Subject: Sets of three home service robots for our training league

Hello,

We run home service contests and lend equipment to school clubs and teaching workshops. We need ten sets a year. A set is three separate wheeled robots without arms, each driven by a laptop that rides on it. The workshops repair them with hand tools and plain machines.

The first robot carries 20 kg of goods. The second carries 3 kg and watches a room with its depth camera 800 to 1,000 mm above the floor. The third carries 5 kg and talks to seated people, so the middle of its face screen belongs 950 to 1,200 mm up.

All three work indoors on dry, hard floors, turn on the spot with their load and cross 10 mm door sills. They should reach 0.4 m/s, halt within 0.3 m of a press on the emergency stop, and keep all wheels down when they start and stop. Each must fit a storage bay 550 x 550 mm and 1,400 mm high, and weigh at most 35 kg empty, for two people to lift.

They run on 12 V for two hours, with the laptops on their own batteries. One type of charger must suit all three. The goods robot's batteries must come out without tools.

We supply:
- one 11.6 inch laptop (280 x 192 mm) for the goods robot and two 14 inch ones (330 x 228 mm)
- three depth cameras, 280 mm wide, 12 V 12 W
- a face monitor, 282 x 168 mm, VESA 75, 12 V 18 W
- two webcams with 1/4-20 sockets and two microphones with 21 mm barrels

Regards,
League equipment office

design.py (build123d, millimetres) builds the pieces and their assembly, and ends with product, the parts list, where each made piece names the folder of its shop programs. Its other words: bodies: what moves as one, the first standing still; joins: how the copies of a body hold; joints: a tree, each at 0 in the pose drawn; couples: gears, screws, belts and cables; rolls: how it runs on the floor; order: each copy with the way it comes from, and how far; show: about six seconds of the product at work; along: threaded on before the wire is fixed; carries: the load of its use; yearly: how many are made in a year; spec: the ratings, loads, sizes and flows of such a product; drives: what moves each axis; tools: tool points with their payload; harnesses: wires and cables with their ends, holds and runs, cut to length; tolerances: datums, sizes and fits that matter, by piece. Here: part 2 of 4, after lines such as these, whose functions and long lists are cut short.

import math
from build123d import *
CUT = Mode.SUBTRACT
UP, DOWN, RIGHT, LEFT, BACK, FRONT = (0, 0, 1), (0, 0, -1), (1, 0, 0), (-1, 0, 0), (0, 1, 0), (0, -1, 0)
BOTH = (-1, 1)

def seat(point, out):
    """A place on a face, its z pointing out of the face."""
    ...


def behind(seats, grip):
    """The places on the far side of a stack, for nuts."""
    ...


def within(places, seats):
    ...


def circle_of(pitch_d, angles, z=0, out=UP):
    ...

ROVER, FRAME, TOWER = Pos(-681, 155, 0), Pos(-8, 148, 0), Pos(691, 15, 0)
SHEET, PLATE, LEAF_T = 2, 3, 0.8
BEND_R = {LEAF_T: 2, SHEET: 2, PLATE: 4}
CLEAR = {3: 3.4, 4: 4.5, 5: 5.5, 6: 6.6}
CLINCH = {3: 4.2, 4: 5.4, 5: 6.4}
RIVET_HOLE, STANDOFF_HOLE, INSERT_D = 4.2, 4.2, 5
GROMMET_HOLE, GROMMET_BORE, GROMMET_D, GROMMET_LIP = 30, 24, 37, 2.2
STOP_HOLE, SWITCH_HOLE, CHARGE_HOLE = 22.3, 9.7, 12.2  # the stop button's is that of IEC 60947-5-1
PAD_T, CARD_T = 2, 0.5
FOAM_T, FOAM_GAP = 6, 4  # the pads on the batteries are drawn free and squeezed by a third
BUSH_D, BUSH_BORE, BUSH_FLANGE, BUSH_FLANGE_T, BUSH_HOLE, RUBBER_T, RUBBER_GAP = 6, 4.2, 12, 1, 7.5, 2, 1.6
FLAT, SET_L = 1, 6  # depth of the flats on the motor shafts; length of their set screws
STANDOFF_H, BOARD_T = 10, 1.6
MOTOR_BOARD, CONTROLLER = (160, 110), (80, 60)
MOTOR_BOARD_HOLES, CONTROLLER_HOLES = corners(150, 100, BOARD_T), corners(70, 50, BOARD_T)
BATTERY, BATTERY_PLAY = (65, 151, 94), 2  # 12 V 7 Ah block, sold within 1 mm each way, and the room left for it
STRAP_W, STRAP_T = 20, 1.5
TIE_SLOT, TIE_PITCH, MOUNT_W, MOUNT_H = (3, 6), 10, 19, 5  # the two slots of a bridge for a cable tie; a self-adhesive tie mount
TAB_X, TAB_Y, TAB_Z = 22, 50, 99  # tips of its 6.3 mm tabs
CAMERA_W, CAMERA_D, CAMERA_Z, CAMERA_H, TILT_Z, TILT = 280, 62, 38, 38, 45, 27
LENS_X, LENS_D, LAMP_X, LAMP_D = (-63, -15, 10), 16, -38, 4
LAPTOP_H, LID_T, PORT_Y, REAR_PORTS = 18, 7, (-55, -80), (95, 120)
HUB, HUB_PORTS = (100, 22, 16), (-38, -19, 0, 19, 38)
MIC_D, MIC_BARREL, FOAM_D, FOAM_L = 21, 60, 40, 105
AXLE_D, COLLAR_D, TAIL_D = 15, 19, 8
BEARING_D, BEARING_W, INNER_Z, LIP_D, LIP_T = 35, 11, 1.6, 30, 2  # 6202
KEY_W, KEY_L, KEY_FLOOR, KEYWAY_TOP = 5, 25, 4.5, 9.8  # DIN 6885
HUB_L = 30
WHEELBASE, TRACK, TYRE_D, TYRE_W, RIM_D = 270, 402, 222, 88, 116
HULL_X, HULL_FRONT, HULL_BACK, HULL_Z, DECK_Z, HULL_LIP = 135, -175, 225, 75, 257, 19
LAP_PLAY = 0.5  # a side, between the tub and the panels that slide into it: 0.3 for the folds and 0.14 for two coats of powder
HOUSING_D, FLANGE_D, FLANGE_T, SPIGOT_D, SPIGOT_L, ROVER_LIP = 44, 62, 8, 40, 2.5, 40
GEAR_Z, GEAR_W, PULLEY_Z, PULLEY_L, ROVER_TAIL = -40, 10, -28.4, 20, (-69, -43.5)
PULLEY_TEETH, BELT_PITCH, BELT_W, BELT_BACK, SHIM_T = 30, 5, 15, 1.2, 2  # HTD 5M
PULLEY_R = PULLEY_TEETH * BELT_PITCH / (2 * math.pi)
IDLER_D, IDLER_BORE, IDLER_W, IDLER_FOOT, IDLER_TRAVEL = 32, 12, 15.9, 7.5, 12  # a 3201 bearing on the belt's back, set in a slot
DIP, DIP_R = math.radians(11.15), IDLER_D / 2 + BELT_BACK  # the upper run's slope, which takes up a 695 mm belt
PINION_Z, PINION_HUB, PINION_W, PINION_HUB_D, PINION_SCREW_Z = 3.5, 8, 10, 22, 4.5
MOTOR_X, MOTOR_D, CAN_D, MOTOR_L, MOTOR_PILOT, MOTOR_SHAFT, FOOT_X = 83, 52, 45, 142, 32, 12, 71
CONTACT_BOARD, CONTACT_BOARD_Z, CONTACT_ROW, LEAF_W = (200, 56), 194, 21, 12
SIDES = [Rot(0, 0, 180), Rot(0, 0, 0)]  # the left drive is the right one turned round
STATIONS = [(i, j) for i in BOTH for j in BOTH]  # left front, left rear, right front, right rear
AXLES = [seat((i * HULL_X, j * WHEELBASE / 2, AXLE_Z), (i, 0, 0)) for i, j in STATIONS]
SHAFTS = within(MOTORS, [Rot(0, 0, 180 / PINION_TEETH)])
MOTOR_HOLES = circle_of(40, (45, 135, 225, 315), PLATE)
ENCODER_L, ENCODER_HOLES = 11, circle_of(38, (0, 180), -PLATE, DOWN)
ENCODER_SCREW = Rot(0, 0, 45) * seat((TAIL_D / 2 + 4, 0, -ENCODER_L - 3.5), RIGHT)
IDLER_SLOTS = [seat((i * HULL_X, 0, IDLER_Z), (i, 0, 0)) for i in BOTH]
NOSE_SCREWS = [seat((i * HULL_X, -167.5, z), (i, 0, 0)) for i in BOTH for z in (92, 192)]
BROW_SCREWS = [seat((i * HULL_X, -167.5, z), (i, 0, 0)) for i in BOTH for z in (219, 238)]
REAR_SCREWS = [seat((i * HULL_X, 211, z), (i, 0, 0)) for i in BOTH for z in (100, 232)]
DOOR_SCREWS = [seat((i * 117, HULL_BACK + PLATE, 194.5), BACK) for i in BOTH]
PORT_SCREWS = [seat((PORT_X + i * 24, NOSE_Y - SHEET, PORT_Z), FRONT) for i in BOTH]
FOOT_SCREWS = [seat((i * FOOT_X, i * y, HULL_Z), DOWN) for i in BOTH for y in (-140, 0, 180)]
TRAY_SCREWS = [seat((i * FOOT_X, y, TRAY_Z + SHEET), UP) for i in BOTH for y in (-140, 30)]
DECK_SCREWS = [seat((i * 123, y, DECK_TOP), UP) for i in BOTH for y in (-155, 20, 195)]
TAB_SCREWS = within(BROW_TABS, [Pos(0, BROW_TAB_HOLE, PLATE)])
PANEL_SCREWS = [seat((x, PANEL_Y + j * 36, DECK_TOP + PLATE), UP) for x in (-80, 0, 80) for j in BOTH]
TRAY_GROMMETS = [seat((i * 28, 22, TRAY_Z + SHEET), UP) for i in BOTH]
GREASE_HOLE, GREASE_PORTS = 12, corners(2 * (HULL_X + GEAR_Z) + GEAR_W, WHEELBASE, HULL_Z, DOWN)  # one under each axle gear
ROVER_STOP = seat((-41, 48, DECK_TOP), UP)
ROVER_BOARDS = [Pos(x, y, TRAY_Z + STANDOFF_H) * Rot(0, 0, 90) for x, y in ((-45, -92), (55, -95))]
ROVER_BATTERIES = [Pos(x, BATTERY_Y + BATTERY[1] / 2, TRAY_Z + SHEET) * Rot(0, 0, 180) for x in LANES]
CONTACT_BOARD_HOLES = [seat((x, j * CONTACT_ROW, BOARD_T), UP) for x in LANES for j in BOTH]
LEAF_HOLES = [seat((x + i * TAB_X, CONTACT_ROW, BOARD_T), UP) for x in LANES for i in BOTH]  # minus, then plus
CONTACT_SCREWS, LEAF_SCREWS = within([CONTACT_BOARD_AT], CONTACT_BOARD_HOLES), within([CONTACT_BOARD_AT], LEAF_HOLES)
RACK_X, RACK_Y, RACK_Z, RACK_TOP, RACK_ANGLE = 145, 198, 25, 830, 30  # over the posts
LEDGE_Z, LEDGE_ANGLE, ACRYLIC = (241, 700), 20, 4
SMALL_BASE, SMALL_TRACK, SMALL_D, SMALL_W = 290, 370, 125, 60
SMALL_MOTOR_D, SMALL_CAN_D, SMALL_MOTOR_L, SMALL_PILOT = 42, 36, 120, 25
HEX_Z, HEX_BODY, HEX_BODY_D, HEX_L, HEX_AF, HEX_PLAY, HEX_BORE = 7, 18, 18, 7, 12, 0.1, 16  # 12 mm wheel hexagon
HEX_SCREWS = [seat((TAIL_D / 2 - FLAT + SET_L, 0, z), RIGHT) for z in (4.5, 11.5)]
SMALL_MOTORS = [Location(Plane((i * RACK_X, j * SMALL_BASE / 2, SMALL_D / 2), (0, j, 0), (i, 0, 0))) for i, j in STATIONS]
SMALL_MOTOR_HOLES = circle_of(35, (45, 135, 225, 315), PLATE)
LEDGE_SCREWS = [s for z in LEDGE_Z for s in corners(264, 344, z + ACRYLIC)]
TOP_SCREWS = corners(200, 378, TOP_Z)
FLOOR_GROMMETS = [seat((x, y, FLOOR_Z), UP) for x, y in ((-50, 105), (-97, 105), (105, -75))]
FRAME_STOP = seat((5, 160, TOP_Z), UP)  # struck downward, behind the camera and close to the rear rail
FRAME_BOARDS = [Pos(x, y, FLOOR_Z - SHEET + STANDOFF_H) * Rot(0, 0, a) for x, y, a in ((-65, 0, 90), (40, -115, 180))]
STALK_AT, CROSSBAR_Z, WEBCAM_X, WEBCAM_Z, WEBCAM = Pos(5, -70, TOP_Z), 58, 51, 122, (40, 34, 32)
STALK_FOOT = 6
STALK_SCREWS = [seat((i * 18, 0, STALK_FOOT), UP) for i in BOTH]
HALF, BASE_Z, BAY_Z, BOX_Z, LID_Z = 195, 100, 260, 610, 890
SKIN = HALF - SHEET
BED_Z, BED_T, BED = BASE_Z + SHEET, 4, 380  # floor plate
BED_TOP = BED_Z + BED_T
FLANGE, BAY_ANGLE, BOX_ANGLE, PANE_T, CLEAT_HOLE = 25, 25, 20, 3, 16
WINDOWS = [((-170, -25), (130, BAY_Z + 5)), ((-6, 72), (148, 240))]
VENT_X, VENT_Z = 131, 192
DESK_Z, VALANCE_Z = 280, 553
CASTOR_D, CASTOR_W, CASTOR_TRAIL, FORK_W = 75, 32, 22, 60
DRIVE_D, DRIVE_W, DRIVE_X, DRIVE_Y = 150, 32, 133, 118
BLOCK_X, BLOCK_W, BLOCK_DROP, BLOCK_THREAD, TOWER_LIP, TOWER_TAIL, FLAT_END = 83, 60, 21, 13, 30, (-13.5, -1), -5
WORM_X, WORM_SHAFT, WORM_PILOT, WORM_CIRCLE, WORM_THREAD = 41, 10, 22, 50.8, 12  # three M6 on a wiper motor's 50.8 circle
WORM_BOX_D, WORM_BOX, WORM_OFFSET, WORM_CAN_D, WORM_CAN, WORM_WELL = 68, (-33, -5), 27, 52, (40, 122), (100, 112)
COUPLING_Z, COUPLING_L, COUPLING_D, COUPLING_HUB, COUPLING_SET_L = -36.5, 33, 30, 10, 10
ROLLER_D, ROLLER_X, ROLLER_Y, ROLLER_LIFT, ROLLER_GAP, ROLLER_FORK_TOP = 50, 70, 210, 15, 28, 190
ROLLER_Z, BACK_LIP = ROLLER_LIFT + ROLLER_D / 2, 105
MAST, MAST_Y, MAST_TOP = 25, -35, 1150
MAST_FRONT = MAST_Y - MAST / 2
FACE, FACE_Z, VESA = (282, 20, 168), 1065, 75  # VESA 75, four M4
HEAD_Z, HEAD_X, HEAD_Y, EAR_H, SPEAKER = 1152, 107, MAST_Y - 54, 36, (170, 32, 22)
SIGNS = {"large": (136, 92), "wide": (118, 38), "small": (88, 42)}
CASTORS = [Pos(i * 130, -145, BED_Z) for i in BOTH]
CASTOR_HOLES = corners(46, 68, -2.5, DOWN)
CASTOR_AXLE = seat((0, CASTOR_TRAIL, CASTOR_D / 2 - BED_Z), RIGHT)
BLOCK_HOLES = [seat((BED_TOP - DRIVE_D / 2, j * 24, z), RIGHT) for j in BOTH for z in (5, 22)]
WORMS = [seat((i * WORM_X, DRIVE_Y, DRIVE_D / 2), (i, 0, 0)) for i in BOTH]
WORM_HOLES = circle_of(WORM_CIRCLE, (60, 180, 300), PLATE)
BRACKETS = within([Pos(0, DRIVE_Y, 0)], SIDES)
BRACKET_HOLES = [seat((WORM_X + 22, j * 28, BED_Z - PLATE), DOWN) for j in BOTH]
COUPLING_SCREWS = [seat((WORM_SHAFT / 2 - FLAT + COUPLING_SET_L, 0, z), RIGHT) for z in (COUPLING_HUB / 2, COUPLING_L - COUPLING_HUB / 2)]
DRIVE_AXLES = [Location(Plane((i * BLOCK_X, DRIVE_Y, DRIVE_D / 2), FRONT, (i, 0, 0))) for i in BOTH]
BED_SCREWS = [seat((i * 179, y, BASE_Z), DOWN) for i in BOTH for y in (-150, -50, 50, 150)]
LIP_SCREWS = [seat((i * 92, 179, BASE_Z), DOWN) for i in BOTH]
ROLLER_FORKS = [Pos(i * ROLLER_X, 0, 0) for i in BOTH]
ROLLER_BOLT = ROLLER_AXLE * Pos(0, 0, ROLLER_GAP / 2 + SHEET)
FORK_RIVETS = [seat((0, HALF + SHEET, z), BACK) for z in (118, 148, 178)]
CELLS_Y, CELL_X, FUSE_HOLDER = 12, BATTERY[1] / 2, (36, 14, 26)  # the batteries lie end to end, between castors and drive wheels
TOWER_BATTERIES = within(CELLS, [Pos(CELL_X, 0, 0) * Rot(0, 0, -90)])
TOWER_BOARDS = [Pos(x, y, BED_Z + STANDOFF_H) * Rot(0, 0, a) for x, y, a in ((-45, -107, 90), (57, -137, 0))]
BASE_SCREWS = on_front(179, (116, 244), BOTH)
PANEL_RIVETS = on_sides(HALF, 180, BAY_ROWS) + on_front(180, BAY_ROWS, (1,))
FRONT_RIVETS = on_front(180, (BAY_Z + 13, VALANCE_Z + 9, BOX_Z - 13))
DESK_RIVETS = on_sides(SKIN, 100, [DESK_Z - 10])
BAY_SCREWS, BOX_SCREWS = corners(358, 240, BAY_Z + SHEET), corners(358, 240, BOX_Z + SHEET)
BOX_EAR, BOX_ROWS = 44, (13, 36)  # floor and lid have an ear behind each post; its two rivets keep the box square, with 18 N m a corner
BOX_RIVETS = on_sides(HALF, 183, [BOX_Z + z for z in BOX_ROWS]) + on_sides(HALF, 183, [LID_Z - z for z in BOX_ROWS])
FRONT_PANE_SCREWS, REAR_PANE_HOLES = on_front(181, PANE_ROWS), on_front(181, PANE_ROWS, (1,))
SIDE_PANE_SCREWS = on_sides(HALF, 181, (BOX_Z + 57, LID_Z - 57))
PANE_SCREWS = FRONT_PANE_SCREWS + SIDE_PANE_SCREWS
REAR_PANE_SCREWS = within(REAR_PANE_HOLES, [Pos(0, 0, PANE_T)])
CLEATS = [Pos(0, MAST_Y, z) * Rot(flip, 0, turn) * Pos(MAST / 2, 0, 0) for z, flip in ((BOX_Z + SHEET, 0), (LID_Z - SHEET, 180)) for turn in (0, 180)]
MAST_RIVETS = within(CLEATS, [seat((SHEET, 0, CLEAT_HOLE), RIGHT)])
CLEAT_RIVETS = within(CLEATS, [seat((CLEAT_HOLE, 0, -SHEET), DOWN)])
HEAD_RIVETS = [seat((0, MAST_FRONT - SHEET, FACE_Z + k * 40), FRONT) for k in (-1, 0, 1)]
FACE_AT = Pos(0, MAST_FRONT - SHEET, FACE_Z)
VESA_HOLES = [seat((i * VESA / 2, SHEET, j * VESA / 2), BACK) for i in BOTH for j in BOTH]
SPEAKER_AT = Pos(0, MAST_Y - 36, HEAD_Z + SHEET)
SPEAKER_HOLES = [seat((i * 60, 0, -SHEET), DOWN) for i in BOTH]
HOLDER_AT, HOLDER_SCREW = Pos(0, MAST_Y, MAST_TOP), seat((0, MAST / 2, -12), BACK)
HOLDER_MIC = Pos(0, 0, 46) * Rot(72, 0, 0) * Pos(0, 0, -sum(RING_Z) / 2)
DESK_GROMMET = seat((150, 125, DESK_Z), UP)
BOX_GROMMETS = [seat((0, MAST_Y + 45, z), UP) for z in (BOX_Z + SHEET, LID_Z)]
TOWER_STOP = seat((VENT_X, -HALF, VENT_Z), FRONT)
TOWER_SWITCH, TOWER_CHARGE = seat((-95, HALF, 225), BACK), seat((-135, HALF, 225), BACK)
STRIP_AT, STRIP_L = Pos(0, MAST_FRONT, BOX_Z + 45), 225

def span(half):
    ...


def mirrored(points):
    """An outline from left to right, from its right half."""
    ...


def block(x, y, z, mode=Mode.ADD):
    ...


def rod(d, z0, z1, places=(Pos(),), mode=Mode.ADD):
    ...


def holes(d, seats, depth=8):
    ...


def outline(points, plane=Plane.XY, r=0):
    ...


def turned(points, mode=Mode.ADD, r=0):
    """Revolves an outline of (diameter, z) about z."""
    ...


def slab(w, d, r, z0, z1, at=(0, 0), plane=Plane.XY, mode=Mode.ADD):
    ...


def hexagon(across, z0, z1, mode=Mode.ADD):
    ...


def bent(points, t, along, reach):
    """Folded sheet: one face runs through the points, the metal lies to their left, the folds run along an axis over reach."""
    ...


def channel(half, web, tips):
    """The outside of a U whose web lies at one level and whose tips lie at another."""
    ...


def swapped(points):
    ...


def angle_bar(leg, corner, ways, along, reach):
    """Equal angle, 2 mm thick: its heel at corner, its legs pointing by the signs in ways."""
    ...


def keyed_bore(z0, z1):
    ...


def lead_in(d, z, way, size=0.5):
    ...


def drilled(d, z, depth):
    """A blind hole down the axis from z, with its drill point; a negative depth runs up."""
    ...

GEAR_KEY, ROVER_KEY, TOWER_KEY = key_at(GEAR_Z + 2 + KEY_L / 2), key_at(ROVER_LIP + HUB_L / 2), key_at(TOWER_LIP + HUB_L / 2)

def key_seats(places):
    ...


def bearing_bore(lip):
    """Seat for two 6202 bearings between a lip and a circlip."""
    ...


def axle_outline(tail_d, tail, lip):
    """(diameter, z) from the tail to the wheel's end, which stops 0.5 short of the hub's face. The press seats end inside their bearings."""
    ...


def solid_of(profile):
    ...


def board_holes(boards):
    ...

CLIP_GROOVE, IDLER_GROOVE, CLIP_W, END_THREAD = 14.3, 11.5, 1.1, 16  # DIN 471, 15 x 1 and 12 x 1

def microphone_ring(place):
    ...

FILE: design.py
def make_base_side():
    tips = HALF - FLANGE
    with BuildPart() as side:
        bent([(tips, BASE_Z), (HALF, BASE_Z), (HALF, BAY_Z), (tips, BAY_Z)], SHEET, "y", span(SKIN - 5))
        bent(swapped(channel(SKIN, HALF, tips)), SHEET, "z", (BASE_Z + 5, BAY_Z - 5))
        slab(14, 2 * CELLS_Y + 14, 3, BASE_Z, BED_Z, (tips, 0), mode=CUT)  # room for the battery cleat's rivet
        holes(CLEAR[5], BED_SCREWS)
        holes(CLINCH[4], BASE_SCREWS + BAY_SCREWS)
    return side.part


def base_end(j):
    slab(2 * HALF - 4, BAY_Z - BASE_Z, 2, -j * SKIN, -j * HALF, (0, (BASE_Z + BAY_Z) / 2), Plane.XZ)
    holes(CLEAR[4], BASE_SCREWS)


def make_base_front():
    with BuildPart() as front:
        base_end(-1)
        for (x0, x1), (z0, z1) in WINDOWS:
            slab(x1 - x0, z1 - z0, 2, SKIN, HALF, ((x0 + x1) / 2, (z0 + z1) / 2), Plane.XZ, CUT)
        with BuildSketch(Plane((VENT_X, -HALF, VENT_Z), RIGHT, FRONT)):  # ring vents round the stop button
            for radius in (35, 28, 21):
                Circle(radius + 1.5)
                Circle(radius - 1.5, mode=CUT)
            for turn in (45, -45):
                Rectangle(80, 5, rotation=turn, mode=CUT)
            with GridLocations(62, 71.5, 2, 2):
                Circle(2.25)
            with Locations((-8, 60), (-8, -62)):
                SlotOverall(20, 7)
        extrude(amount=-SHEET, mode=CUT)
        holes(STOP_HOLE, [TOWER_STOP])
        holes(CLEAR[4], [seat((-8, -HALF, 120), FRONT)])
        slab(60, 10, 2, SKIN, HALF, (37, BASE_Z), Plane.XZ, CUT)
    return front.part


def make_base_back():
    with BuildPart() as back:
        base_end(1)
        block(span(BACK_LIP + 3), (SKIN, HALF), (BASE_Z, BED_TOP), CUT)
        bent([(HALF - FLANGE, BASE_Z), (HALF, BASE_Z), (HALF, BED_TOP)], SHEET, "x", span(BACK_LIP))  # the lip ties the floor between the wheels
        holes(CLEAR[5], LIP_SCREWS)
        holes(RIVET_HOLE, within(ROLLER_FORKS, FORK_RIVETS))
        holes(SWITCH_HOLE, [TOWER_SWITCH])
        holes(CHARGE_HOLE, [TOWER_CHARGE])
    return back.part


def make_roller_fork():
    half, reach = ROLLER_GAP / 2 + SHEET, ROLLER_Y - HALF - SHEET - BEND_R[SHEET]
    with BuildPart() as fork:
        bent(channel(half, HALF, ROLLER_Y + reach), SHEET, "z", (ROLLER_LIFT + ROLLER_D + 5, ROLLER_FORK_TOP))
        for i in BOTH:
            slab(2 * reach, 60, 8, i * (half - SHEET), i * half, (ROLLER_Y, ROLLER_Z - reach + 30), Plane.YZ)
        holes(CLEAR[6], [ROLLER_BOLT], 2 * half)
        holes(RIVET_HOLE, FORK_RIVETS)
    return fork.part


def make_bearing_block():
    with BuildPart() as support:
        block((-BLOCK_DROP, BED_Z - DRIVE_D / 2), span(BLOCK_W / 2), (-SPIGOT_L, TOWER_LIP + LIP_T))
        bearing_bore(TOWER_LIP)
        holes(5, BLOCK_HOLES, BED_T + BLOCK_THREAD)
    return support.part


def make_tower_axle():
    profile = axle_outline(WORM_SHAFT, TOWER_TAIL, TOWER_LIP)
    with BuildPart() as axle:
        solid_of(profile)
        key_seats([TOWER_KEY])
        block((WORM_SHAFT / 2 - FLAT, WORM_SHAFT), span(WORM_SHAFT), (TOWER_TAIL[0], FLAT_END), CUT)  # flat for the coupling's screw
        drilled(6, profile[-1][1], END_THREAD)
    return axle.part


def make_motor_bracket():
    motor = BRACKETS[1].inverse() * WORMS[1]
    with BuildPart() as bracket:
        bent([(WORM_X + 33, BED_Z), (WORM_X, BED_Z), (WORM_X, DRIVE_D / 2 - 36)], PLATE, "y", span(42))
        fillet(bracket.edges().filter_by(Axis.X).group_by(Axis.Z)[0], 20)
        holes(CLEAR[6], within([motor], WORM_HOLES), PLATE)
        rod(WORM_PILOT + 0.2, 0, PLATE, [motor], CUT)
        holes(CLEAR[5], BRACKET_HOLES)
    return bracket.part


def make_clamp_pad():
    with BuildPart() as pad:
        slab(20, 24, 2, 0, FOAM_T)
    return pad.part


def bay_post(i, j):
    with BuildPart() as post:
        angle_bar(BAY_ANGLE, (i * HALF, j * HALF), (-i, -j), "z", (BAY_Z, BOX_Z))
        holes(RIVET_HOLE, PANEL_RIVETS + FRONT_RIVETS)
    return post.part


def make_bay_post_left():
    return bay_post(-1, -1)


def make_bay_post_right():
    return bay_post(1, -1)


def make_bay_post_rear():
    return bay_post(1, 1)


def make_bay_panel():
    tips = SKIN - FLANGE
    with BuildPart() as panel:
        bent([(tips, BAY_Z), (SKIN, BAY_Z), (SKIN, BOX_Z), (tips, BOX_Z)], SHEET, "y", span(tips - 1))
        block((SKIN - SHEET, SKIN), span(SKIN - 3), (BAY_Z + 5, BOX_Z - 5))
        holes(RIVET_HOLE, PANEL_RIVETS + DESK_RIVETS)
        holes(CLEAR[4], BAY_SCREWS)
        holes(CLINCH[4], BOX_SCREWS)
    return panel.part


def make_bay_rail():
    with BuildPart() as rail:
        angle_bar(BAY_ANGLE, (-SKIN, BAY_Z), (1, 1), "x", span(SKIN - 3))
        holes(RIVET_HOLE, FRONT_RIVETS)
    return rail.part


def make_valance():
    top = BOX_Z - BAY_ANGLE - 0.5
    with BuildPart() as valance:
        slab(2 * SKIN - 6, top - VALANCE_Z, 1, SKIN - SHEET, SKIN, (0, (top + VALANCE_Z) / 2), Plane.XZ)
        holes(RIVET_HOLE, FRONT_RIVETS)
    return valance.part


def make_laptop_shelf():
    with BuildPart() as shelf:
        block(span(SKIN - 7), span(SKIN - 3), (DESK_Z - SHEET, DESK_Z))
        bent(channel(SKIN - SHEET, DESK_Z, DESK_Z - 16), SHEET, "y", span(160))
        holes(RIVET_HOLE, DESK_RIVETS)
        holes(GROMMET_HOLE, [DESK_GROMMET])
        rod(9, 0, DESK_Z - BAY_Z, BAY_SCREWS, CUT)  # ways to the screws that hold the bay on the base
    return shelf.part


def box_plate(face, tips):
    bent(channel(SKIN, face, tips), SHEET, "y", span(SKIN - 0.5))
    for i, j in STATIONS:
        block((i * (SKIN - SHEET), i * SKIN), (j * (HALF - BOX_ANGLE), j * (SKIN - 0.5)), (tips, face + math.copysign(BOX_EAR, tips - face)))
    slab(MAST + 0.6, MAST + 0.6, 0.5, BOX_Z, LID_Z, (0, MAST_Y), mode=CUT)
    holes(RIVET_HOLE, BOX_RIVETS + CLEAT_RIVETS)
    holes(GROMMET_HOLE, BOX_GROMMETS)


def make_light_box_floor():
    with BuildPart() as floor:
        box_plate(BOX_Z, BOX_Z + BOX_ANGLE)
        holes(CLEAR[4], BOX_SCREWS)
    return floor.part


def make_light_box_lid():
    with BuildPart() as lid:
        box_plate(LID_Z, LID_Z - BOX_ANGLE)
    return lid.part


def light_box_post(pane_hole):
    with BuildPart() as post:
        angle_bar(BOX_ANGLE, (HALF, -HALF), (-1, 1), "z", (BOX_Z, LID_Z))
        holes(RIVET_HOLE, BOX_RIVETS)
        holes(CLEAR[4], SIDE_PANE_SCREWS)
        holes(pane_hole, FRONT_PANE_SCREWS)
    return post.part


def make_light_box_post():
    return light_box_post(CLINCH[4])  # the rear posts take nuts here


def make_light_box_front_post():
    return light_box_post(CLEAR[4])  # the front pane's bushes seat round these holes


def make_front_pane():
    with BuildPart() as pane:
        slab(2 * SKIN - 6, LID_Z - BOX_Z - 6, 2, SKIN - PANE_T, SKIN, (0, (BOX_Z + LID_Z) / 2), Plane.XZ)
        holes(BUSH_HOLE, FRONT_PANE_SCREWS)
    return pane.part


def make_rear_pane():
    """Two meet in a seam half way up. They lie outside the posts, so that they come off for service."""
    z0, z1 = BOX_Z + 3, (BOX_Z + LID_Z) / 2 - 0.5
    with BuildPart() as pane:
        slab(2 * SKIN, z1 - z0, 2, -HALF - PANE_T, -HALF, (0, (z0 + z1) / 2), Plane.XZ)
        holes(BUSH_HOLE, REAR_PANE_SCREWS)
    return pane.part


def make_side_pane():
    """Two meet in a seam half way up each side."""
    z0, z1 = BOX_Z + BOX_ANGLE + 1, (BOX_Z + LID_Z) / 2 - 0.5
    with BuildPart() as pane:
        slab(2 * SKIN - 7, z1 - z0, 2, SKIN - PANE_T, SKIN, (0, (z0 + z1) / 2), Plane.YZ)
        for j in BOTH:  # notches for the ears of floor and lid
            slab(2 * BOX_ANGLE + 2, 2 * BOX_EAR + 2, 2, SKIN - PANE_T, SKIN, (j * HALF, BOX_Z), Plane.YZ, CUT)
        holes(BUSH_HOLE, SIDE_PANE_SCREWS)
    return pane.part


def make_mast():
    with BuildPart() as mast:
        with BuildSketch(Plane((0, MAST_Y, BOX_Z))):
            Rectangle(MAST, MAST)
            Rectangle(MAST - 2 * SHEET, MAST - 2 * SHEET, mode=CUT)
        extrude(amount=MAST_TOP - BOX_Z)
        holes(RIVET_HOLE, MAST_RIVETS + HEAD_RIVETS)
        holes(CLEAR[4], [HOLDER_AT * HOLDER_SCREW])
    return mast.part


def make_angle_cleat():
    with BuildPart() as cleat:
        angle_bar(BAY_ANGLE, (0, 0), (1, 1), "y", span(MAST / 2))
        holes(RIVET_HOLE, within([CLEATS[0].inverse()], [MAST_RIVETS[0], CLEAT_RIVETS[0]]))
    return cleat.part


def make_head_bracket():
    face = MAST_FRONT - SHEET
    with BuildPart() as bracket:
        bent([(HEAD_Y, HEAD_Z), (face, HEAD_Z), (face, FACE_Z - 50)], SHEET, "x", span(50))
        bent(channel(HEAD_X, HEAD_Z, HEAD_Z + EAR_H), SHEET, "y", (HEAD_Y, face - 4))
        fillet(bracket.edges().filter_by(Axis.X).group_by(Axis.Z)[-1], 6)
        holes(RIVET_HOLE, HEAD_RIVETS)
        holes(CLEAR[4], within([FACE_AT], VESA_HOLES))
        holes(CLEAR[3], within([SPEAKER_AT], SPEAKER_HOLES))
    return bracket.part


def make_microphone_holder():
    with BuildPart() as holder:
        slab(MAST - 2 * SHEET - 0.4, MAST - 2 * SHEET - 0.4, 2, -24, 0, (0, 0.2))  # the plug bears on the wall that takes the screw
        chamfer(holder.edges().group_by(Axis.Z)[0], 1)
        slab(MAST, MAST - 2, 2, 0, 4, (0, 1))
        slab(14, 14, 3, 4, 34)
        microphone_ring(HOLDER_MIC)
        holes(INSERT_D, [HOLDER_SCREW], MAST)
    return holder.part


def sign(size):
    with BuildPart() as card:
        slab(*SIGNS[size], 1, 0, CARD_T)
    return card.part


def make_large_sign():
    return sign("large")


def make_wide_sign():
    return sign("wide")


def make_small_sign():
    return sign("small")


# ---------------------------------------------------------------- boards
def make_motor_board():
    with BuildPart() as board:
        slab(*MOTOR_BOARD, 3, 0, BOARD_T)
        holes(3.2, MOTOR_BOARD_HOLES)
    return board.part


def make_small_motor_board():  # Frame's: the same board with smaller motor fuses and a softer brake
    return make_motor_board()


def make_tower_motor_board():  # Rover's fuses and Frame's brake
    return make_motor_board()


def make_contact_board():
    with BuildPart() as board:
        slab(*CONTACT_BOARD, 3, 0, BOARD_T)
        holes(3.2, CONTACT_BOARD_HOLES + LEAF_HOLES)
    return board.part


def make_controller_board():
    with BuildPart() as board:
        slab(*CONTROLLER, 3, 0, BOARD_T)
        holes(3.2, CONTROLLER_HOLES)
    return board.part


# ---------------------------------------------------------------- standard parts
def make_button_screw(d, length):  # ISO 7380
    head, high, key = {3: (5.7, 1.65, 2), 4: (7.6, 2.2, 2.5), 5: (9.5, 2.75, 3), 6: (10.5, 3.3, 4), 6.35: (11, 3.3, 4)}[d]
    with BuildPart() as screw:
        solid_of([(0.8 * d, -length), (d, 0.1 * d - length), (d, 0), (head, 0), (head, 0.15 * high), (0.85 * head, 0.55 * high), (0.5 * head, high)])
        hexagon(key, 0.3 * high, high, CUT)
    return screw.part


def make_set_screw(d, length=SET_L):  # ISO 4026
    with BuildPart() as screw:
        solid_of([(0.75 * d, -length), (d, d / 8 - length), (d, 0)])
        hexagon(d / 2, -0.4 * length, 0, CUT)
    return screw.part


def make_thumb_screw():  # DIN 464 M4 x 8
    with BuildPart() as screw:
        solid_of([(3.2, -8), (4, -7.5), (4, 0), (8, 0), (8, 6), (16, 6), (16, 9), (15, 9.5)])
    return screw.part


def make_nut(d, across, high, collar=0):
    with BuildPart() as nut:
        hexagon(across, 0, high)
        if collar:
            rod(across - 0.6, high, high + collar)
        rod(d, 0, high + collar, mode=CUT)
    return nut.part


def make_dome_nut():  # DIN 1587 M6
    with BuildPart() as nut:
        hexagon(10, 0, 4.8)
        rod(9.5, 4.8, 12)
        fillet(nut.edges().group_by(Axis.Z)[-1], 4.5)
        rod(6, 0, 7.2, mode=CUT)
    return nut.part


def make_ring(outside, bore, high):
    with BuildPart() as ring:
        rod(outside, 0, high)
        rod(bore, 0, high, mode=CUT)
    return ring.part


def make_insert():
    with BuildPart() as insert:
        turned([(4, -5), (INSERT_D, -5), (INSERT_D, 0), (4, 0)])
    return insert.part


def make_clinch_nut(d):
    body, high = {3: (6.3, 1.5), 4: (7.9, 2), 5: (8.7, 2)}[d]
    with BuildPart() as nut:
        turned([(d, -0.9), (CLINCH[d], -0.9), (CLINCH[d], 0), (body, 0), (body, high), (d, high)])
    return nut.part


def make_blind_rivet(grip):  # ISO 15977, 4 mm, as set
    with BuildPart() as rivet:
        solid_of([(3.6, -grip - 5), (4.3, -grip - 4), (5.8, -grip - 1.6), (5.6, -grip), (4, -grip), (4, 0), (8, 0), (8, 0.5), (5.4, 1.2), (2.4, 1.4)])
        rod(2.4, 0.4, 1.4, mode=CUT)
    return rivet.part


def make_bearing_outer():
    with BuildPart() as ring:
        turned([(21.6, 0.3), (29, 0.3), (29, 0), (BEARING_D, 0), (BEARING_D, BEARING_W), (29, BEARING_W), (29, BEARING_W - 0.3), (21.6, BEARING_W - 0.3)])
    return ring.part


def make_idler_outer():
    with BuildPart() as ring:
        turned([(18.2, 0.3), (27, 0.3), (27, 0), (IDLER_D, 0), (IDLER_D, IDLER_W), (27, IDLER_W), (27, IDLER_W - 0.3), (18.2, IDLER_W - 0.3)])
    return ring.part


def make_circlip(outside, bore, t, lug_r, gap):
    with BuildPart() as clip:
        with BuildSketch():
            Circle(outside / 2)
            Circle(bore / 2, mode=CUT)
            Rectangle(gap, outside, align=(Align.CENTER, Align.MAX), mode=CUT)
            with Locations(*[(i * (gap / 2 + 1.7), -math.sqrt(lug_r**2 - (gap / 2 + 1.7) ** 2)) for i in BOTH]):
                Circle(1.9)
                Circle(0.9, mode=CUT)
        extrude(amount=t)
    return clip.part


def make_key():
    with BuildPart() as key:
        with BuildSketch():
            SlotOverall(KEY_L, KEY_W)
        extrude(amount=KEY_W)
    return key.part


def make_grommet(t, flange=GROMMET_D):
    with BuildPart() as grommet:
        turned([(GROMMET_BORE, GROMMET_LIP), (flange - 2, GROMMET_LIP), (flange, 0), (GROMMET_HOLE, 0), (GROMMET_HOLE, -t), (flange, -t),
                (flange - 2, -t - GROMMET_LIP), (GROMMET_BORE, -t - GROMMET_LIP)])
    return grommet.part


def make_blind_grommet():
    lip, flange = GREASE_HOLE + 2, GREASE_HOLE + 4
    with BuildPart() as grommet:
        solid_of([(lip - 3, -PLATE - 2), (lip, -PLATE), (GREASE_HOLE, -PLATE), (GREASE_HOLE, 0), (flange, 0), (flange - 2, 2)])
        rod(GREASE_HOLE - 3, -PLATE - 2, 1, mode=CUT)
        rod(GREASE_HOLE - 4, -PLATE - 2, 1.2, mode=CUT)
    return grommet.part


def make_tie_mount():
    """The tie passes along x, the cable along y."""
    with BuildPart() as mount:
        slab(MOUNT_W, MOUNT_W, 2, 0, 2)
        slab(8, 10, 1, 2, MOUNT_H)
        block(span(4), span(2), (2, MOUNT_H - 1.4), CUT)
    return mount.part


def make_pad(w, d):
    with BuildPart() as pad:
        slab(w, d, 2, -PAD_T, 0)
    return pad.part


# ---------------------------------------------------------------- bought drive parts
def make_tyre(d, w, bead, shoulder, ribs, blocks, depth):
    pitch = (w - 6) / ribs
    with BuildPart() as tyre:
        with BuildSketch(Plane.XZ) as section:
            waist = bead / 2 + 12
            Polygon((bead / 2, 8 - w / 2), (waist, -w / 2), (d / 2, -w / 2), (d / 2, w / 2), (waist, w / 2), (bead / 2, w / 2 - 8), align=None)
            fillet(section.vertices().group_by(Axis.X)[-1], shoulder)
        revolve(axis=Axis.Z)
        crown = lambda z: d / 2 - shoulder + math.sqrt(shoulder**2 - max(abs(z) - w / 2 + shoulder, 0) ** 2)
        for k in range(1, ribs):  # grooves round the tread
            z = (k - ribs / 2) * pitch
            turned([(2 * (crown(z) - depth), z - 1.5), (d + 2, z - 1.5), (d + 2, z + 1.5), (2 * (crown(z) - depth), z + 1.5)], CUT)
        notches = []
        for k in range(ribs):  # staggered notches across each rib
            z0, z1 = (k - ribs / 2) * pitch, (k + 1 - ribs / 2) * pitch
            lean = math.degrees(math.atan2(crown(z1) - crown(z0), pitch))
            notches += [Rot(0, 0, (n + 0.5 - k % 2 / 2) * 360 / blocks) * Pos(crown((z0 + z1) / 2), 0, (z0 + z1) / 2) * Rot(0, lean, 0) for n in range(blocks)]
        with Locations(*notches):
            Box(2 * depth - 1, 4, pitch + 1, mode=CUT)
    return tyre.part


def make_rover_rim():
    """Dished steel rim with a keyed hub; z as on the axle."""
    mid, end, bead = TRACK / 2 - HULL_X, ROVER_LIP + HUB_L, RIM_D - 12
    near, far = mid - TYRE_W / 2 + 8, mid + TYRE_W / 2 - 8
    with BuildPart() as rim:
        turned([(0, ROVER_LIP), (21, ROVER_LIP), (21, ROVER_LIP + 4), (30, ROVER_LIP + 4), (30, end - 3), (bead - 20, end - 3), (bead - 4, end - 8), (bead - 4, near - 1), (RIM_D - 2, near - 6),
                (RIM_D, near - 4), (bead, near), (bead, far), (RIM_D, far + 4), (RIM_D - 2, far + 7), (bead - 4, far + 2), (bead - 6, end + 8), (bead - 20, end), (0, end)])
        keyed_bore(ROVER_LIP, end)
        rod(10, end, end + 4, circle_of(60, (0, 90, 180, 270)))  # the bolts that join its halves
    return rim.part


def make_small_rim():
    """Plastic rim with a hexagon socket; z as on the motor's shaft."""
    mid, web = SMALL_TRACK / 2 - RACK_X, HEX_Z + HEX_BODY + HEX_L
    with BuildPart() as rim:
        rod(72, mid - 22, mid + 22)
        rod(66, mid - 22, mid + 22, mode=CUT)
        rod(68, web, web + 4)
        rod(20, web - 6, web)
        hexagon(HEX_AF, web - 6, web, CUT)
        rod(14, web, web + 4, circle_of(44, range(0, 360, 60)), CUT)
        rod(CLEAR[4], web, web + 4, mode=CUT)
    return rim.part


def make_drive_wheel():
    mid, end = DRIVE_X - BLOCK_X, TOWER_LIP + HUB_L
    with BuildPart() as wheel:
        rod(DRIVE_D, mid - DRIVE_W / 2, mid + DRIVE_W / 2)
        fillet(wheel.edges().filter_by(GeomType.CIRCLE), 8)
        rod(DRIVE_D - 44, end, mid + DRIVE_W, mode=CUT)
        rod(DRIVE_D - 44, mid - DRIVE_W, end - 6, mode=CUT)
        solid_of([(21, TOWER_LIP), (21, TOWER_LIP + 4), (32, TOWER_LIP + 4), (32, end)])
        keyed_bore(TOWER_LIP, end)
    return wheel.part


def make_pulley():
    length = INNER_Z - SHIM_T - PULLEY_Z
    with BuildPart() as pulley:
        with BuildSketch():
            Circle(PULLEY_R - 0.57)
            with PolarLocations(PULLEY_R - 0.57, PULLEY_TEETH, 180 / PULLEY_TEETH + 90):
                SlotOverall(4.4, 3.5, mode=CUT)
        extrude(amount=PULLEY_L)
        rod(51, 0, 1.5)
        solid_of([(51, PULLEY_L - 1.5), (51, PULLEY_L), (33, PULLEY_L), (33, length)])
        keyed_bore(0, length)
    return pulley.part


def make_belt():
    wrap = (PULLEY_R * (math.pi + DIP), -1 / PULLEY_R)
    slope = ((WHEELBASE / 2 - (PULLEY_R + DIP_R) * math.sin(DIP)) / math.cos(DIP), 0)
    legs = [(WHEELBASE, 0), wrap, slope, (2 * DIP * DIP_R, 1 / DIP_R), slope, wrap]  # length and curvature, from the lower run on

    def on_loop(s, h):
        x, y, heading = WHEELBASE, -PULLEY_R, math.pi
        for length, curve in legs:
            step = min(max(s, 0), length)
            half = curve * step / 2
            chord = 2 * math.sin(half) / curve if curve else step
            x, y, heading, s = x + chord * math.cos(heading + half), y + chord * math.sin(heading + half), heading + 2 * half, s - length
        return (x - h * math.sin(heading), y + h * math.cos(heading))

    tooth, run = [(-1.6, -0.57), (-0.8, -2.4), (0.8, -2.4), (1.6, -0.57)], 0
    with BuildPart() as belt:
        with BuildSketch():
            with BuildLine():
                for length, curve in legs:
                    start, middle, stop = [on_loop(run + k * length / 2, BELT_BACK) for k in range(3)]
                    ThreePointArc(start, middle, stop) if curve else Line(start, stop)
                    run += length
            make_face()
        extrude(amount=BELT_W / 2, both=True)
        inside = [on_loop((k + 0.5) * BELT_PITCH + u, h) for k in range(round(run / BELT_PITCH)) for u, h in tooth]
        extrude(Face(Wire.make_polygon(inside)), BELT_W, both=True, mode=CUT)
    return belt.part


def make_motor_shaft(d, length, flat_from):
    with BuildPart() as shaft:
        solid_of([(d, -6), (d, length - 0.5), (d - 1, length)])
        block((d / 2 - FLAT, d), span(d), (flat_from, length), CUT)
    return shaft.part

def make_rover_motor():
    with BuildPart() as motor:
        solid_of([(CAN_D - 4, -MOTOR_L), (CAN_D, 2 - MOTOR_L), (CAN_D, -76), (MOTOR_D - 2, -76), (MOTOR_D, -75), (MOTOR_D, 0), (MOTOR_PILOT, 0), (MOTOR_PILOT, 2.5)])
        rod(MOTOR_SHAFT + 0.1, -6.1, 2.5, mode=CUT)
        holes(5, MOTOR_HOLES, PLATE + 10)
    return motor.part


def make_frame_motor():
    cap = 13 - SMALL_MOTOR_L
    with BuildPart() as motor:  # encoder cap, can, gearbox, pilot
        solid_of([(SMALL_CAN_D, -SMALL_MOTOR_L), (SMALL_CAN_D, cap - 1), (SMALL_CAN_D - 2, cap), (SMALL_CAN_D, cap + 1), (SMALL_CAN_D, -50), (SMALL_MOTOR_D, -50), (SMALL_MOTOR_D, 0),
                  (SMALL_PILOT, 0), (SMALL_PILOT, 2.5)])
        rod(TAIL_D + 0.1, -6.1, 2.5, mode=CUT)
        holes(4, SMALL_MOTOR_HOLES, PLATE + 8)
    return motor.part


def make_hexagon_hub():
    with BuildPart() as hub:
        solid_of([(HEX_BODY_D - 1, 0), (HEX_BODY_D, 0.5), (HEX_BODY_D, HEX_BODY)])
        hexagon(HEX_AF - HEX_PLAY, HEX_BODY, HEX_BODY + HEX_L)
        drilled(TAIL_D, 0, -HEX_BORE)
        lead_in(TAIL_D, 0, 1)
        rod(4, 0, HEX_BODY + HEX_L, mode=CUT)
        rod(4, -8, 2, HEX_SCREWS, CUT)
    return hub.part


def make_worm_motor():
    worm, (neck, tail) = [seat((0, WORM_OFFSET, sum(WORM_BOX) / 2), RIGHT)], WORM_CAN
    with BuildPart() as motor:
        rod(WORM_BOX_D, *WORM_BOX)
        rod(WORM_CAN_D, neck, tail, worm)
        fillet(motor.edges().filter_by(GeomType.CIRCLE), 3)
        rod(20, -28, tail + 6, worm)  # the worm's tunnel and the rotor's tail bearing
        rod(WORM_PILOT, WORM_BOX[1], 2.5)
        rod(13, WORM_BOX[1] - 2 * PLATE, -PLATE, WORM_HOLES)
        rod(WORM_SHAFT + 0.1, -6.1, 2.5, mode=CUT)
        holes(6, WORM_HOLES, PLATE + WORM_THREAD)
    return motor.part


def make_encoder():
    with BuildPart() as encoder:
        rod(30, -ENCODER_L, 0)
        slab(45, 7, 3, -PLATE, 0)  # the spring tether is drawn solid
        rod(24.2, -8.1, -1.9, mode=CUT)
        rod(12.4, -ENCODER_L, 0, mode=CUT)
        holes(CLEAR[3], ENCODER_HOLES)
    return encoder.part


def make_encoder_hub():
    with BuildPart() as hub:
        solid_of([(16, -18), (16, -11.5), (12, -11.5), (12, -8), (24, -8), (24, -2)])
        rod(TAIL_D + 0.04, -18, 0, mode=CUT)
        rod(3, -6, 1, [ENCODER_SCREW], CUT)
    return hub.part


def make_coupling():
    """Two hubs and the disc that slides between them, drawn as one."""
    with BuildPart() as coupling:
        rod(COUPLING_D, 0, COUPLING_HUB)
        rod(COUPLING_D - 1, COUPLING_HUB, COUPLING_L - COUPLING_HUB)
        rod(COUPLING_D, COUPLING_L - COUPLING_HUB, COUPLING_L)
        rod(WORM_SHAFT, 0, COUPLING_L, mode=CUT)
        rod(5, -COUPLING_SET_L - 1, 2, COUPLING_SCREWS, CUT)
    return coupling.part


def make_roller():
    with BuildPart() as roller:
        rod(ROLLER_D, *span(11))
        fillet(roller.edges().filter_by(GeomType.CIRCLE), 5)
        rod(18, *span(ROLLER_GAP / 2 - 0.3))
        rod(10.2, *span(ROLLER_GAP), mode=CUT)
    return roller.part


def make_castor_plate():
    with BuildPart() as plate:
        slab(62, 84, 6, -2.5, 0)
        solid_of([(10, -16.5), (15, -14.2), (10, -14.2), (10, -6.8), (46, -6.8), (38, -2.5)])
        holes(CLEAR[6], CASTOR_HOLES)
    return plate.part


def make_castor_fork():
    crown, axle = -11.5, CASTOR_AXLE.position
    with BuildPart() as fork:
        extrude(outline([(-25, crown), (25, crown), (axle.Y + 9, axle.Z - 9), (axle.Y - 9, axle.Z - 9), (-25, crown - 12)], Plane.YZ), FORK_W / 2 + 2.5, both=True)
        block(span(FORK_W / 2), span(CASTOR_D), (-BED_Z, crown - 2.5), CUT)
        solid_of([(50, crown), (46, -7)])
        rod(10.2, crown - 3, 0, mode=CUT)
        rod(8, *span(FORK_W / 2 + 10), [CASTOR_AXLE])
        for i in BOTH:  # spacers, bolt head and nut
            rod(12, i * (CASTOR_W / 2 + 0.2), i * (FORK_W / 2 + 8), [CASTOR_AXLE])
    return fork.part


def make_castor_wheel():
    with BuildPart() as wheel:
        rod(CASTOR_D, *span(CASTOR_W / 2))
        fillet(wheel.edges().filter_by(GeomType.CIRCLE), 10)
        for i in BOTH:
            turned([(20, i * CASTOR_W / 2), (48, i * CASTOR_W / 2), (44, i * 6), (22, i * 6)], CUT)
        rod(8.2, *span(CASTOR_W), mode=CUT)
    return wheel.part


# ---------------------------------------------------------------- bought electrics
def make_lead_battery():
    with BuildPart() as battery:
        slab(*BATTERY[:2], 3, 0, BATTERY[2])
        chamfer(battery.edges().group_by(Axis.Z)[-1], 1.5)
        for i in BOTH:
            tab = (i * TAB_X - 3.15, i * TAB_X + 3.15)
            block(tab, (TAB_Y + 9, TAB_Y + 11), (BATTERY[2], TAB_Z))
            block(tab, (TAB_Y, TAB_Y + 11), (TAB_Z - 0.4, TAB_Z + 0.4))
    return battery.part


def make_rounded_box(w, d, h, r):
    with BuildPart() as case:
        block(span(w / 2), span(d / 2), (0, h))
        fillet(case.edges(), r)
    return case.part


def make_strap(across, high, floor):
    """Closed round a battery and the floor under it."""
    with BuildPart() as strap:
        slab(across + 2 * STRAP_T, high + floor + 2 * STRAP_T, STRAP_T, *span(STRAP_W / 2), (0, (high - floor) / 2), Plane.YZ)
        block(span(STRAP_W), span(across / 2), (-floor, high), CUT)
    return strap.part


STOP_DEPTH, SWITCH_DEPTH, SWITCH_NECK, SWITCH_TABS = 36, 40, 9.5, 18


def make_stop_body():
    with BuildPart() as body:
        solid_of([(19, -STOP_DEPTH), (19, -18), (22, -18), (22, 0), (29.5, 0), (29.5, 11), (22, 13), (22, 20)])
    return body.part


def make_stop_head():
    with BuildPart() as head:
        solid_of([(20, 20), (20, 26), (30, 28), (30, 39)])
        fillet(head.edges().group_by(Axis.Z)[-1], 5)
    return head.part


def make_main_switch():
    """z = 0 is the panel's inner face."""
    with BuildPart() as switch:
        slab(29, 14.5, 1.5, 10 - SWITCH_DEPTH, 0)
        solid_of([(SWITCH_NECK, 0), (SWITCH_NECK, 12.5), (6.4, 12.5), (6.4, 18.5), (5.4, 19)])
        for i in BOTH:
            block((i * SWITCH_TABS / 2 - 3.15, i * SWITCH_TABS / 2 + 3.15), span(0.4), (-SWITCH_DEPTH, 10 - SWITCH_DEPTH))
    return switch.part


DC_PANEL_SOCKET_PIN = 2.45  # centre pin
DC_PANEL_SOCKET_MOUTH = 6.3  # opening for the plug
DC_PANEL_SOCKET_FLANGE = 13.8  # flange diameter
DC_PANEL_SOCKET_FLANGE_H = 2  # flange height
DC_PANEL_SOCKET_NECK = 12  # major diameter of the neck's thread
DC_PANEL_SOCKET_FLATS = 11  # across the neck's two flats
DC_PANEL_SOCKET_LEN = 14  # neck length behind the panel's front
DC_PANEL_SOCKET_DEEP = 10  # depth that the plug enters
DC_PANEL_SOCKET_PANEL = 2  # panel thickness as drawn
DC_PANEL_SOCKET_NUT = 14  # nut, across flats
DC_PANEL_SOCKET_NUT_H = 4.3  # nut height
DC_PANEL_SOCKET_TAGS = [[0, 0], [0, -4], [0, 4]]  # solder tags, as [x, y]: centre pin, sleeve, switch
DC_PANEL_SOCKET_TAG = [2.2, 0.4, 4.5]  # tag: width, thickness, length


def make_dc_panel_socket_body():
    with BuildPart() as body:
        Cylinder(DC_PANEL_SOCKET_NECK / 2, DC_PANEL_SOCKET_LEN, align=(Align.CENTER, Align.CENTER, Align.MAX))
        Box(DC_PANEL_SOCKET_NECK, DC_PANEL_SOCKET_FLATS, 2 * DC_PANEL_SOCKET_LEN, mode=Mode.INTERSECT)  # two flats keep it from turning
        Cylinder(DC_PANEL_SOCKET_FLANGE / 2, DC_PANEL_SOCKET_FLANGE_H, align=(Align.CENTER, Align.CENTER, Align.MIN))
        chamfer(body.edges().group_by(Axis.Z)[-1], 0.5)
        with Locations((0, 0, DC_PANEL_SOCKET_FLANGE_H)):
            Cylinder(DC_PANEL_SOCKET_MOUTH / 2, DC_PANEL_SOCKET_DEEP, align=(Align.CENTER, Align.CENTER, Align.MAX), mode=Mode.SUBTRACT)
    return body.part


def make_dc_panel_socket_metal():
    wide, thick, long = DC_PANEL_SOCKET_TAG
    with BuildPart() as metal:
        with Locations((0, 0, DC_PANEL_SOCKET_FLANGE_H - DC_PANEL_SOCKET_DEEP)):
            Cylinder(DC_PANEL_SOCKET_PIN / 2, DC_PANEL_SOCKET_DEEP - 1, align=(Align.CENTER, Align.CENTER, Align.MIN))
        fillet(metal.edges().group_by(Axis.Z)[-1], 0.3 * DC_PANEL_SOCKET_PIN)
        for x, y in DC_PANEL_SOCKET_TAGS:
            with Locations((x, y, -DC_PANEL_SOCKET_LEN - long / 2)):
                Box(wide, thick, long)
            with Locations(Location((x, y, -DC_PANEL_SOCKET_LEN - 0.65 * long), (90, 0, 0))):
                Cylinder(0.28 * wide, 2, mode=Mode.SUBTRACT)  # wire eye
    return metal.part


def make_dc_panel_socket_nut():
    with BuildPart() as nut:
        with BuildSketch(Plane.XY.offset(-DC_PANEL_SOCKET_PANEL)):
            RegularPolygon(DC_PANEL_SOCKET_NUT / 2, 6, major_radius=False, rotation=30)
            Circle(DC_PANEL_SOCKET_NECK / 2 + 0.02, mode=Mode.SUBTRACT)
        extrude(amount=-DC_PANEL_SOCKET_NUT_H)
    return nut.part


def make_camera_foot():
    with BuildPart() as foot:
        slab(76, 72, 10, 0, 10)
        for z, w, d, r in ((10, 76, 72, 10), (25, 30, 26, 6)):
            with BuildSketch(Plane.XY.offset(z)):
                RectangleRounded(w, d, r)
        loft()
        slab(16, 10, 2, 25, TILT_Z)
        rod(8, -15, 15, [seat((0, 0, TILT_Z), RIGHT)])
    return foot.part


LENSES = [seat((x, -CAMERA_D / 2, CAMERA_Z + CAMERA_H / 2), FRONT) for x in LENS_X]
LAMP = seat((LAMP_X, -CAMERA_D / 2, CAMERA_Z + CAMERA_H / 2), FRONT)  # the status lamp's window


def make_camera_head():
    with BuildPart() as head:
        plan = mirrored([(CAMERA_W / 2, -CAMERA_D / 2), (CAMERA_W / 2 - 20, CAMERA_D / 2)])
        extrude(outline(plan, Plane.XY.offset(CAMERA_Z), 5), CAMERA_H, dir=UP)
        fillet(head.edges().group_by(Axis.Z)[0] + head.edges().group_by(Axis.Z)[-1], 4)
        block(span(8.2), span(13), (CAMERA_Z, TILT_Z + 7), CUT)
        rod(8.2, -15.2, 15.2, [seat((0, 0, TILT_Z), RIGHT)], CUT)
        holes(LENS_D, LENSES, 3)
        holes(LAMP_D, [LAMP], 3)
        with Locations(*[(i * x, 0, CAMERA_Z) for i in BOTH for x in range(70, 115, 8)]):  # microphone and air slots
            Box(3, 36, 3, mode=CUT)
    return head.part


def make_camera_lenses():
    with BuildPart() as lenses:
        rod(LENS_D, -3, -1, LENSES)
        rod(7, -1, -0.3, LENSES)
        rod(LAMP_D, -3, -0.3, [LAMP])
    return lenses.part


def make_laptop_base(w, d, lean):
    """The hinge lies over y = 0, the keys toward -y."""
    pitch = (w - 36) / 14
    with BuildPart() as base:
        slab(w, d, 8, 0, LAPTOP_H, (0, -d / 2))
        chamfer(base.edges().group_by(Axis.Z)[0], 3)
        slab(w - 32, 5 * pitch + 4, 2, LAPTOP_H - 1.5, LAPTOP_H, (0, -0.36 * d), mode=CUT)
        with Locations((0, -0.36 * d, LAPTOP_H - 0.75)):
            with GridLocations(pitch, pitch, 14, 5):
                Box(pitch - 3, pitch - 3, 1.5)
        slab(0.28 * w, 0.22 * d, 3, LAPTOP_H - 0.6, LAPTOP_H, (0, -0.82 * d), mode=CUT)
        with Locations(*[(i * w / 2, y, LAPTOP_H / 2 + 1) for i in BOTH for y in PORT_Y], *[Pos(x, 0, LAPTOP_H / 2) * Rot(0, 0, 90) for x in REAR_PORTS]):
            Box(25, 13, 5.5, mode=CUT)  # USB-A sockets
        holes(6, [seat((-w / 2, y, LAPTOP_H / 2 + 1), LEFT) for y in (-20, -36)])  # supply and sound sockets
    return base.part


def lid_plane(lean):
    return Plane(Pos(0, -LID_T, LAPTOP_H + LID_T) * Rot(90 - lean, 0, 0))


def make_laptop_lid(w, d, lean):
    with BuildPart() as lid:
        slab(w, d - 4, 8, -LID_T, 0, (0, d / 2 - 2), lid_plane(lean))
        slab(w - 26, d - 40, 1, -1.5, 0, (0, d / 2 + 2), lid_plane(lean), CUT)
        for i in BOTH:  # hinge covers
            block((i * 0.28 * w, i * 0.4 * w), (-LID_T - 3, -1), (LAPTOP_H, LAPTOP_H + LID_T + 2))
    return lid.part


def make_laptop_screen(w, d, lean):
    with BuildPart() as screen:
        slab(w - 26, d - 40, 1, -1.5, -0.5, (0, d / 2 + 2), lid_plane(lean))
    return screen.part


def make_usb_hub():
    with BuildPart() as hub:
        add(make_rounded_box(*HUB, 3))
        with Locations(*[(x, 0, HUB[2]) for x in HUB_PORTS]):
            Box(13, 5.5, 25, mode=CUT)
    return hub.part


def make_webcam():
    eye = [seat((0, -WEBCAM[1] / 2, WEBCAM[2] / 2), FRONT)]
    with BuildPart() as webcam:
        add(make_rounded_box(*WEBCAM, 9))
        slab(WEBCAM[0] - 2, 22, 10, 6, WEBCAM[1] / 2 + 1.5, (0, WEBCAM[2] / 2), Plane.XZ)  # the bezel round its face
        slab(WEBCAM[0] - 6, 18, 8, WEBCAM[1] / 2 + 0.3, WEBCAM[1], (0, WEBCAM[2] / 2), Plane.XZ, CUT)
        rod(15, -3, 3, eye)
        rod(11, 1, 3, eye, CUT)
        rod(6.35, 0, 8, mode=CUT)  # 1/4-20 socket
    return webcam.part


def make_microphone():
    with BuildPart() as microphone:
        rod(FOAM_D, MIC_BARREL, MIC_BARREL + FOAM_L)
        fillet(microphone.edges().group_by(Axis.Z)[-1], 16)
        fillet(microphone.edges().group_by(Axis.Z)[0], 6)
        rod(MIC_D, 0, MIC_BARREL)
    return microphone.part


FACE_GLASS, GLASS_ROOM, BOSS_H, INLET_W = (250, 136), 1.2, 4, 16


def make_face_monitor():
    front = BOSS_H + FACE[1]
    with BuildPart() as monitor:
        slab(FACE[0], FACE[2], 8, BOSS_H, front, plane=Plane.XZ)
        slab(190, 30, 6, BOSS_H, front - 3, (0, -FACE[2] / 2 - 6), Plane.XZ)  # dock
        slab(2 * INLET_W, 36, 3, BOSS_H + 2, front - 2, (-FACE[0] / 2, 6), Plane.XZ)  # the dock's 12 V inlet
        slab(FACE_GLASS[0] + 2 * GLASS_ROOM, FACE_GLASS[1] + 2 * GLASS_ROOM, 1, front - 1.5, front, (0, 2), Plane.XZ, CUT)
        holes(8, [seat((0, -front, 9 - FACE[2] / 2), FRONT)], 0.6)  # home key
        rod(14, -SHEET - BOSS_H, -SHEET, VESA_HOLES)
        holes(4, VESA_HOLES, SHEET + 8)
    return monitor.part


def make_face_screen():
    with BuildPart() as screen:
        slab(*FACE_GLASS, 1, BOSS_H + FACE[1] - 1.5, BOSS_H + FACE[1] - 0.5, (0, 2), Plane.XZ)
    return screen.part


def make_speaker_bar():
    with BuildPart() as bar:
        add(make_rounded_box(*SPEAKER, 3))
        with Locations(*[(x, -SPEAKER[1] / 2, SPEAKER[2] / 2) for x in range(-75, 76, 6)]):
            Box(2.5, 3, 13, mode=CUT)
        holes(3, SPEAKER_HOLES, SHEET + 8)
    return bar.part


def make_light_strip():
    with BuildPart() as strip:
        block(span(5), (-2.5, 0), (0, STRIP_L))
        with Locations(*[(0, -3, z) for z in range(8, STRIP_L, 16)]):
            Box(5, 1.5, 5)
    return strip.part


def make_badge():
    """Reel, strap and card holder, as they hang on the front pane."""
    with BuildPart() as badge:
        rod(32, 0, 8)
        fillet(badge.edges().group_by(Axis.Z)[-1], 2)
        block(span(4), (-62, -10), (0.5, 2.5))
        rod(11, 0.5, 5, [Pos(0, -45, 0)])
        block(span(3), (10, 30), (0.5, 2.5))
        slab(14, 30, 5, 0.5, 5, (0, 40))  # belt clip
        slab(56, 82, 3, 0.5, 2.5, (0, -97))
    return badge.part


# ---------------------------------------------------------------- places in the room; lists of three run Rover, Frame, Tower
def both_ways_up(z0, z1):
    return [Pos(), Pos(0, 0, z0 + z1) * Rot(0, 180, 0)]


def on_pane(x, z):
    return TOWER * Pos(x, -SKIN, z) * Rot(90, 0, 0)


def inner_faces(places, panels=(PLATE, SHEET, SHEET)):
    return [place * Pos(0, 0, -t) for place, t in zip(places, panels)]


def shared_out(robot, sheets, seats, grip):
    """(sheet, place) for the clinch nuts behind these screws, an equal share to each sheet."""
    return [(sheets[k * len(sheets) // len(seats)], robot * place) for k, place in enumerate(behind(seats, grip))]


def copies(piece, places):
    return [place * piece for place in places]


ROVER_AXLES, TOWER_AXLES = within([ROVER], AXLES), within([TOWER], DRIVE_AXLES)
CARTRIDGES = [(a, ROVER_LIP) for a in ROVER_AXLES] + [(a, TOWER_LIP) for a in TOWER_AXLES]
BEARINGS = [a * Pos(0, 0, z) for a, lip in CARTRIDGES for z in (INNER_Z, lip - BEARING_W)]
HUB_FACES = [a * Pos(0, 0, lip + HUB_L) for a, lip in CARTRIDGES]
PINIONS = within([ROVER], within(SHAFTS, [Pos(0, 0, PINION_Z)]))
HULL_SCREWS = NOSE_SCREWS + BROW_SCREWS + REAR_SCREWS
IDLERS = within([ROVER], behind(IDLER_SLOTS, PLATE))
LEVELS = [FRAME * Pos(0, 0, z - LEDGE_Z[0]) for z in LEDGE_Z]
HEX_HUBS = within([FRAME], within(SMALL_MOTORS, [Pos(0, 0, HEX_Z)]))
COUPLINGS = within(TOWER_AXLES, [Pos(0, 0, COUPLING_Z)])
CASTOR_NUTS = behind(within(CASTORS, CASTOR_HOLES), 2.5 + BED_T)
FORKS = within([TOWER], ROLLER_FORKS)
SHELF_BUSHES, STALK_WASHERS = within([FRAME], LEDGE_SCREWS + TOP_SCREWS), within([FRAME * STALK_AT], behind(STALK_SCREWS, STALK_FOOT + ACRYLIC))
BOX_POSTS = within([TOWER], within(SIDES, both_ways_up(BOX_Z, LID_Z)))
PANE_BUSHES, REAR_BUSHES = within([TOWER], behind(PANE_SCREWS, SHEET + PANE_T)), within([TOWER], REAR_PANE_SCREWS)
MOTOR_PLATES, BASE_SIDES = ["Motor plate-1", "Motor plate-2"], ["Base side-1", "Base side-2"]
CLINCHED = {
    3: shared_out(ROVER, ["Nose panel-1"], PORT_SCREWS, 2 * SHEET),
    4: [*shared_out(ROVER, ["Nose panel-1", "Brow-1", "Rear panel-1"], HULL_SCREWS, PLATE + LAP_PLAY + SHEET), *shared_out(ROVER, ["Rear panel-1"], DOOR_SCREWS, PLATE + SHEET),
        *shared_out(ROVER, ["Hull tub-1"], DECK_SCREWS, 2 * PLATE), *shared_out(ROVER, ["Brow-1"], TAB_SCREWS, PLATE + SHEET), *shared_out(ROVER, ["Deck-1"], PANEL_SCREWS, 2 * PLATE),
        *shared_out(ROVER, MOTOR_PLATES, FOOT_SCREWS, 2 * PLATE), *shared_out(ROVER, MOTOR_PLATES, TRAY_SCREWS, SHEET + PLATE),
        *shared_out(TOWER, BASE_SIDES * 3, BASE_SCREWS + BAY_SCREWS, 2 * SHEET),
        *shared_out(TOWER, ["Bay panel-1", "Bay panel-2"], BOX_SCREWS, 2 * SHEET), *shared_out(TOWER, ["Light box post-1", "Light box post-2"], REAR_PANE_HOLES, SHEET)],
    5: shared_out(TOWER, ["Base floor-1"], BED_SCREWS + LIP_SCREWS, SHEET + BED_T) + shared_out(TOWER, ["Base floor-1"], within(BRACKETS, BRACKET_HOLES), PLATE + BED_T),
}
BOARDS = within([ROVER], ROVER_BOARDS) + within([FRAME], FRAME_BOARDS) + within([TOWER], TOWER_BOARDS)
BOARD_HOLES = [s for k in (0, 2, 4) for s in board_holes(BOARDS[k:k + 2])]
STANDOFFS = within(BOARD_HOLES + within([ROVER], CONTACT_SCREWS), [Pos(0, 0, -BOARD_T - STANDOFF_H)])
BOARD_SCREWS = BOARD_HOLES + within([ROVER], CONTACT_SCREWS[::2])
BATTERIES = within([ROVER], ROVER_BATTERIES) + within([TOWER], TOWER_BATTERIES)
GROMMETS = within([ROVER], TRAY_GROMMETS) + within([FRAME], FLOOR_GROMMETS) + within([TOWER], [DESK_GROMMET, *BOX_GROMMETS])
STOPS = [ROVER * ROVER_STOP, FRAME * FRAME_STOP, TOWER * TOWER_STOP]
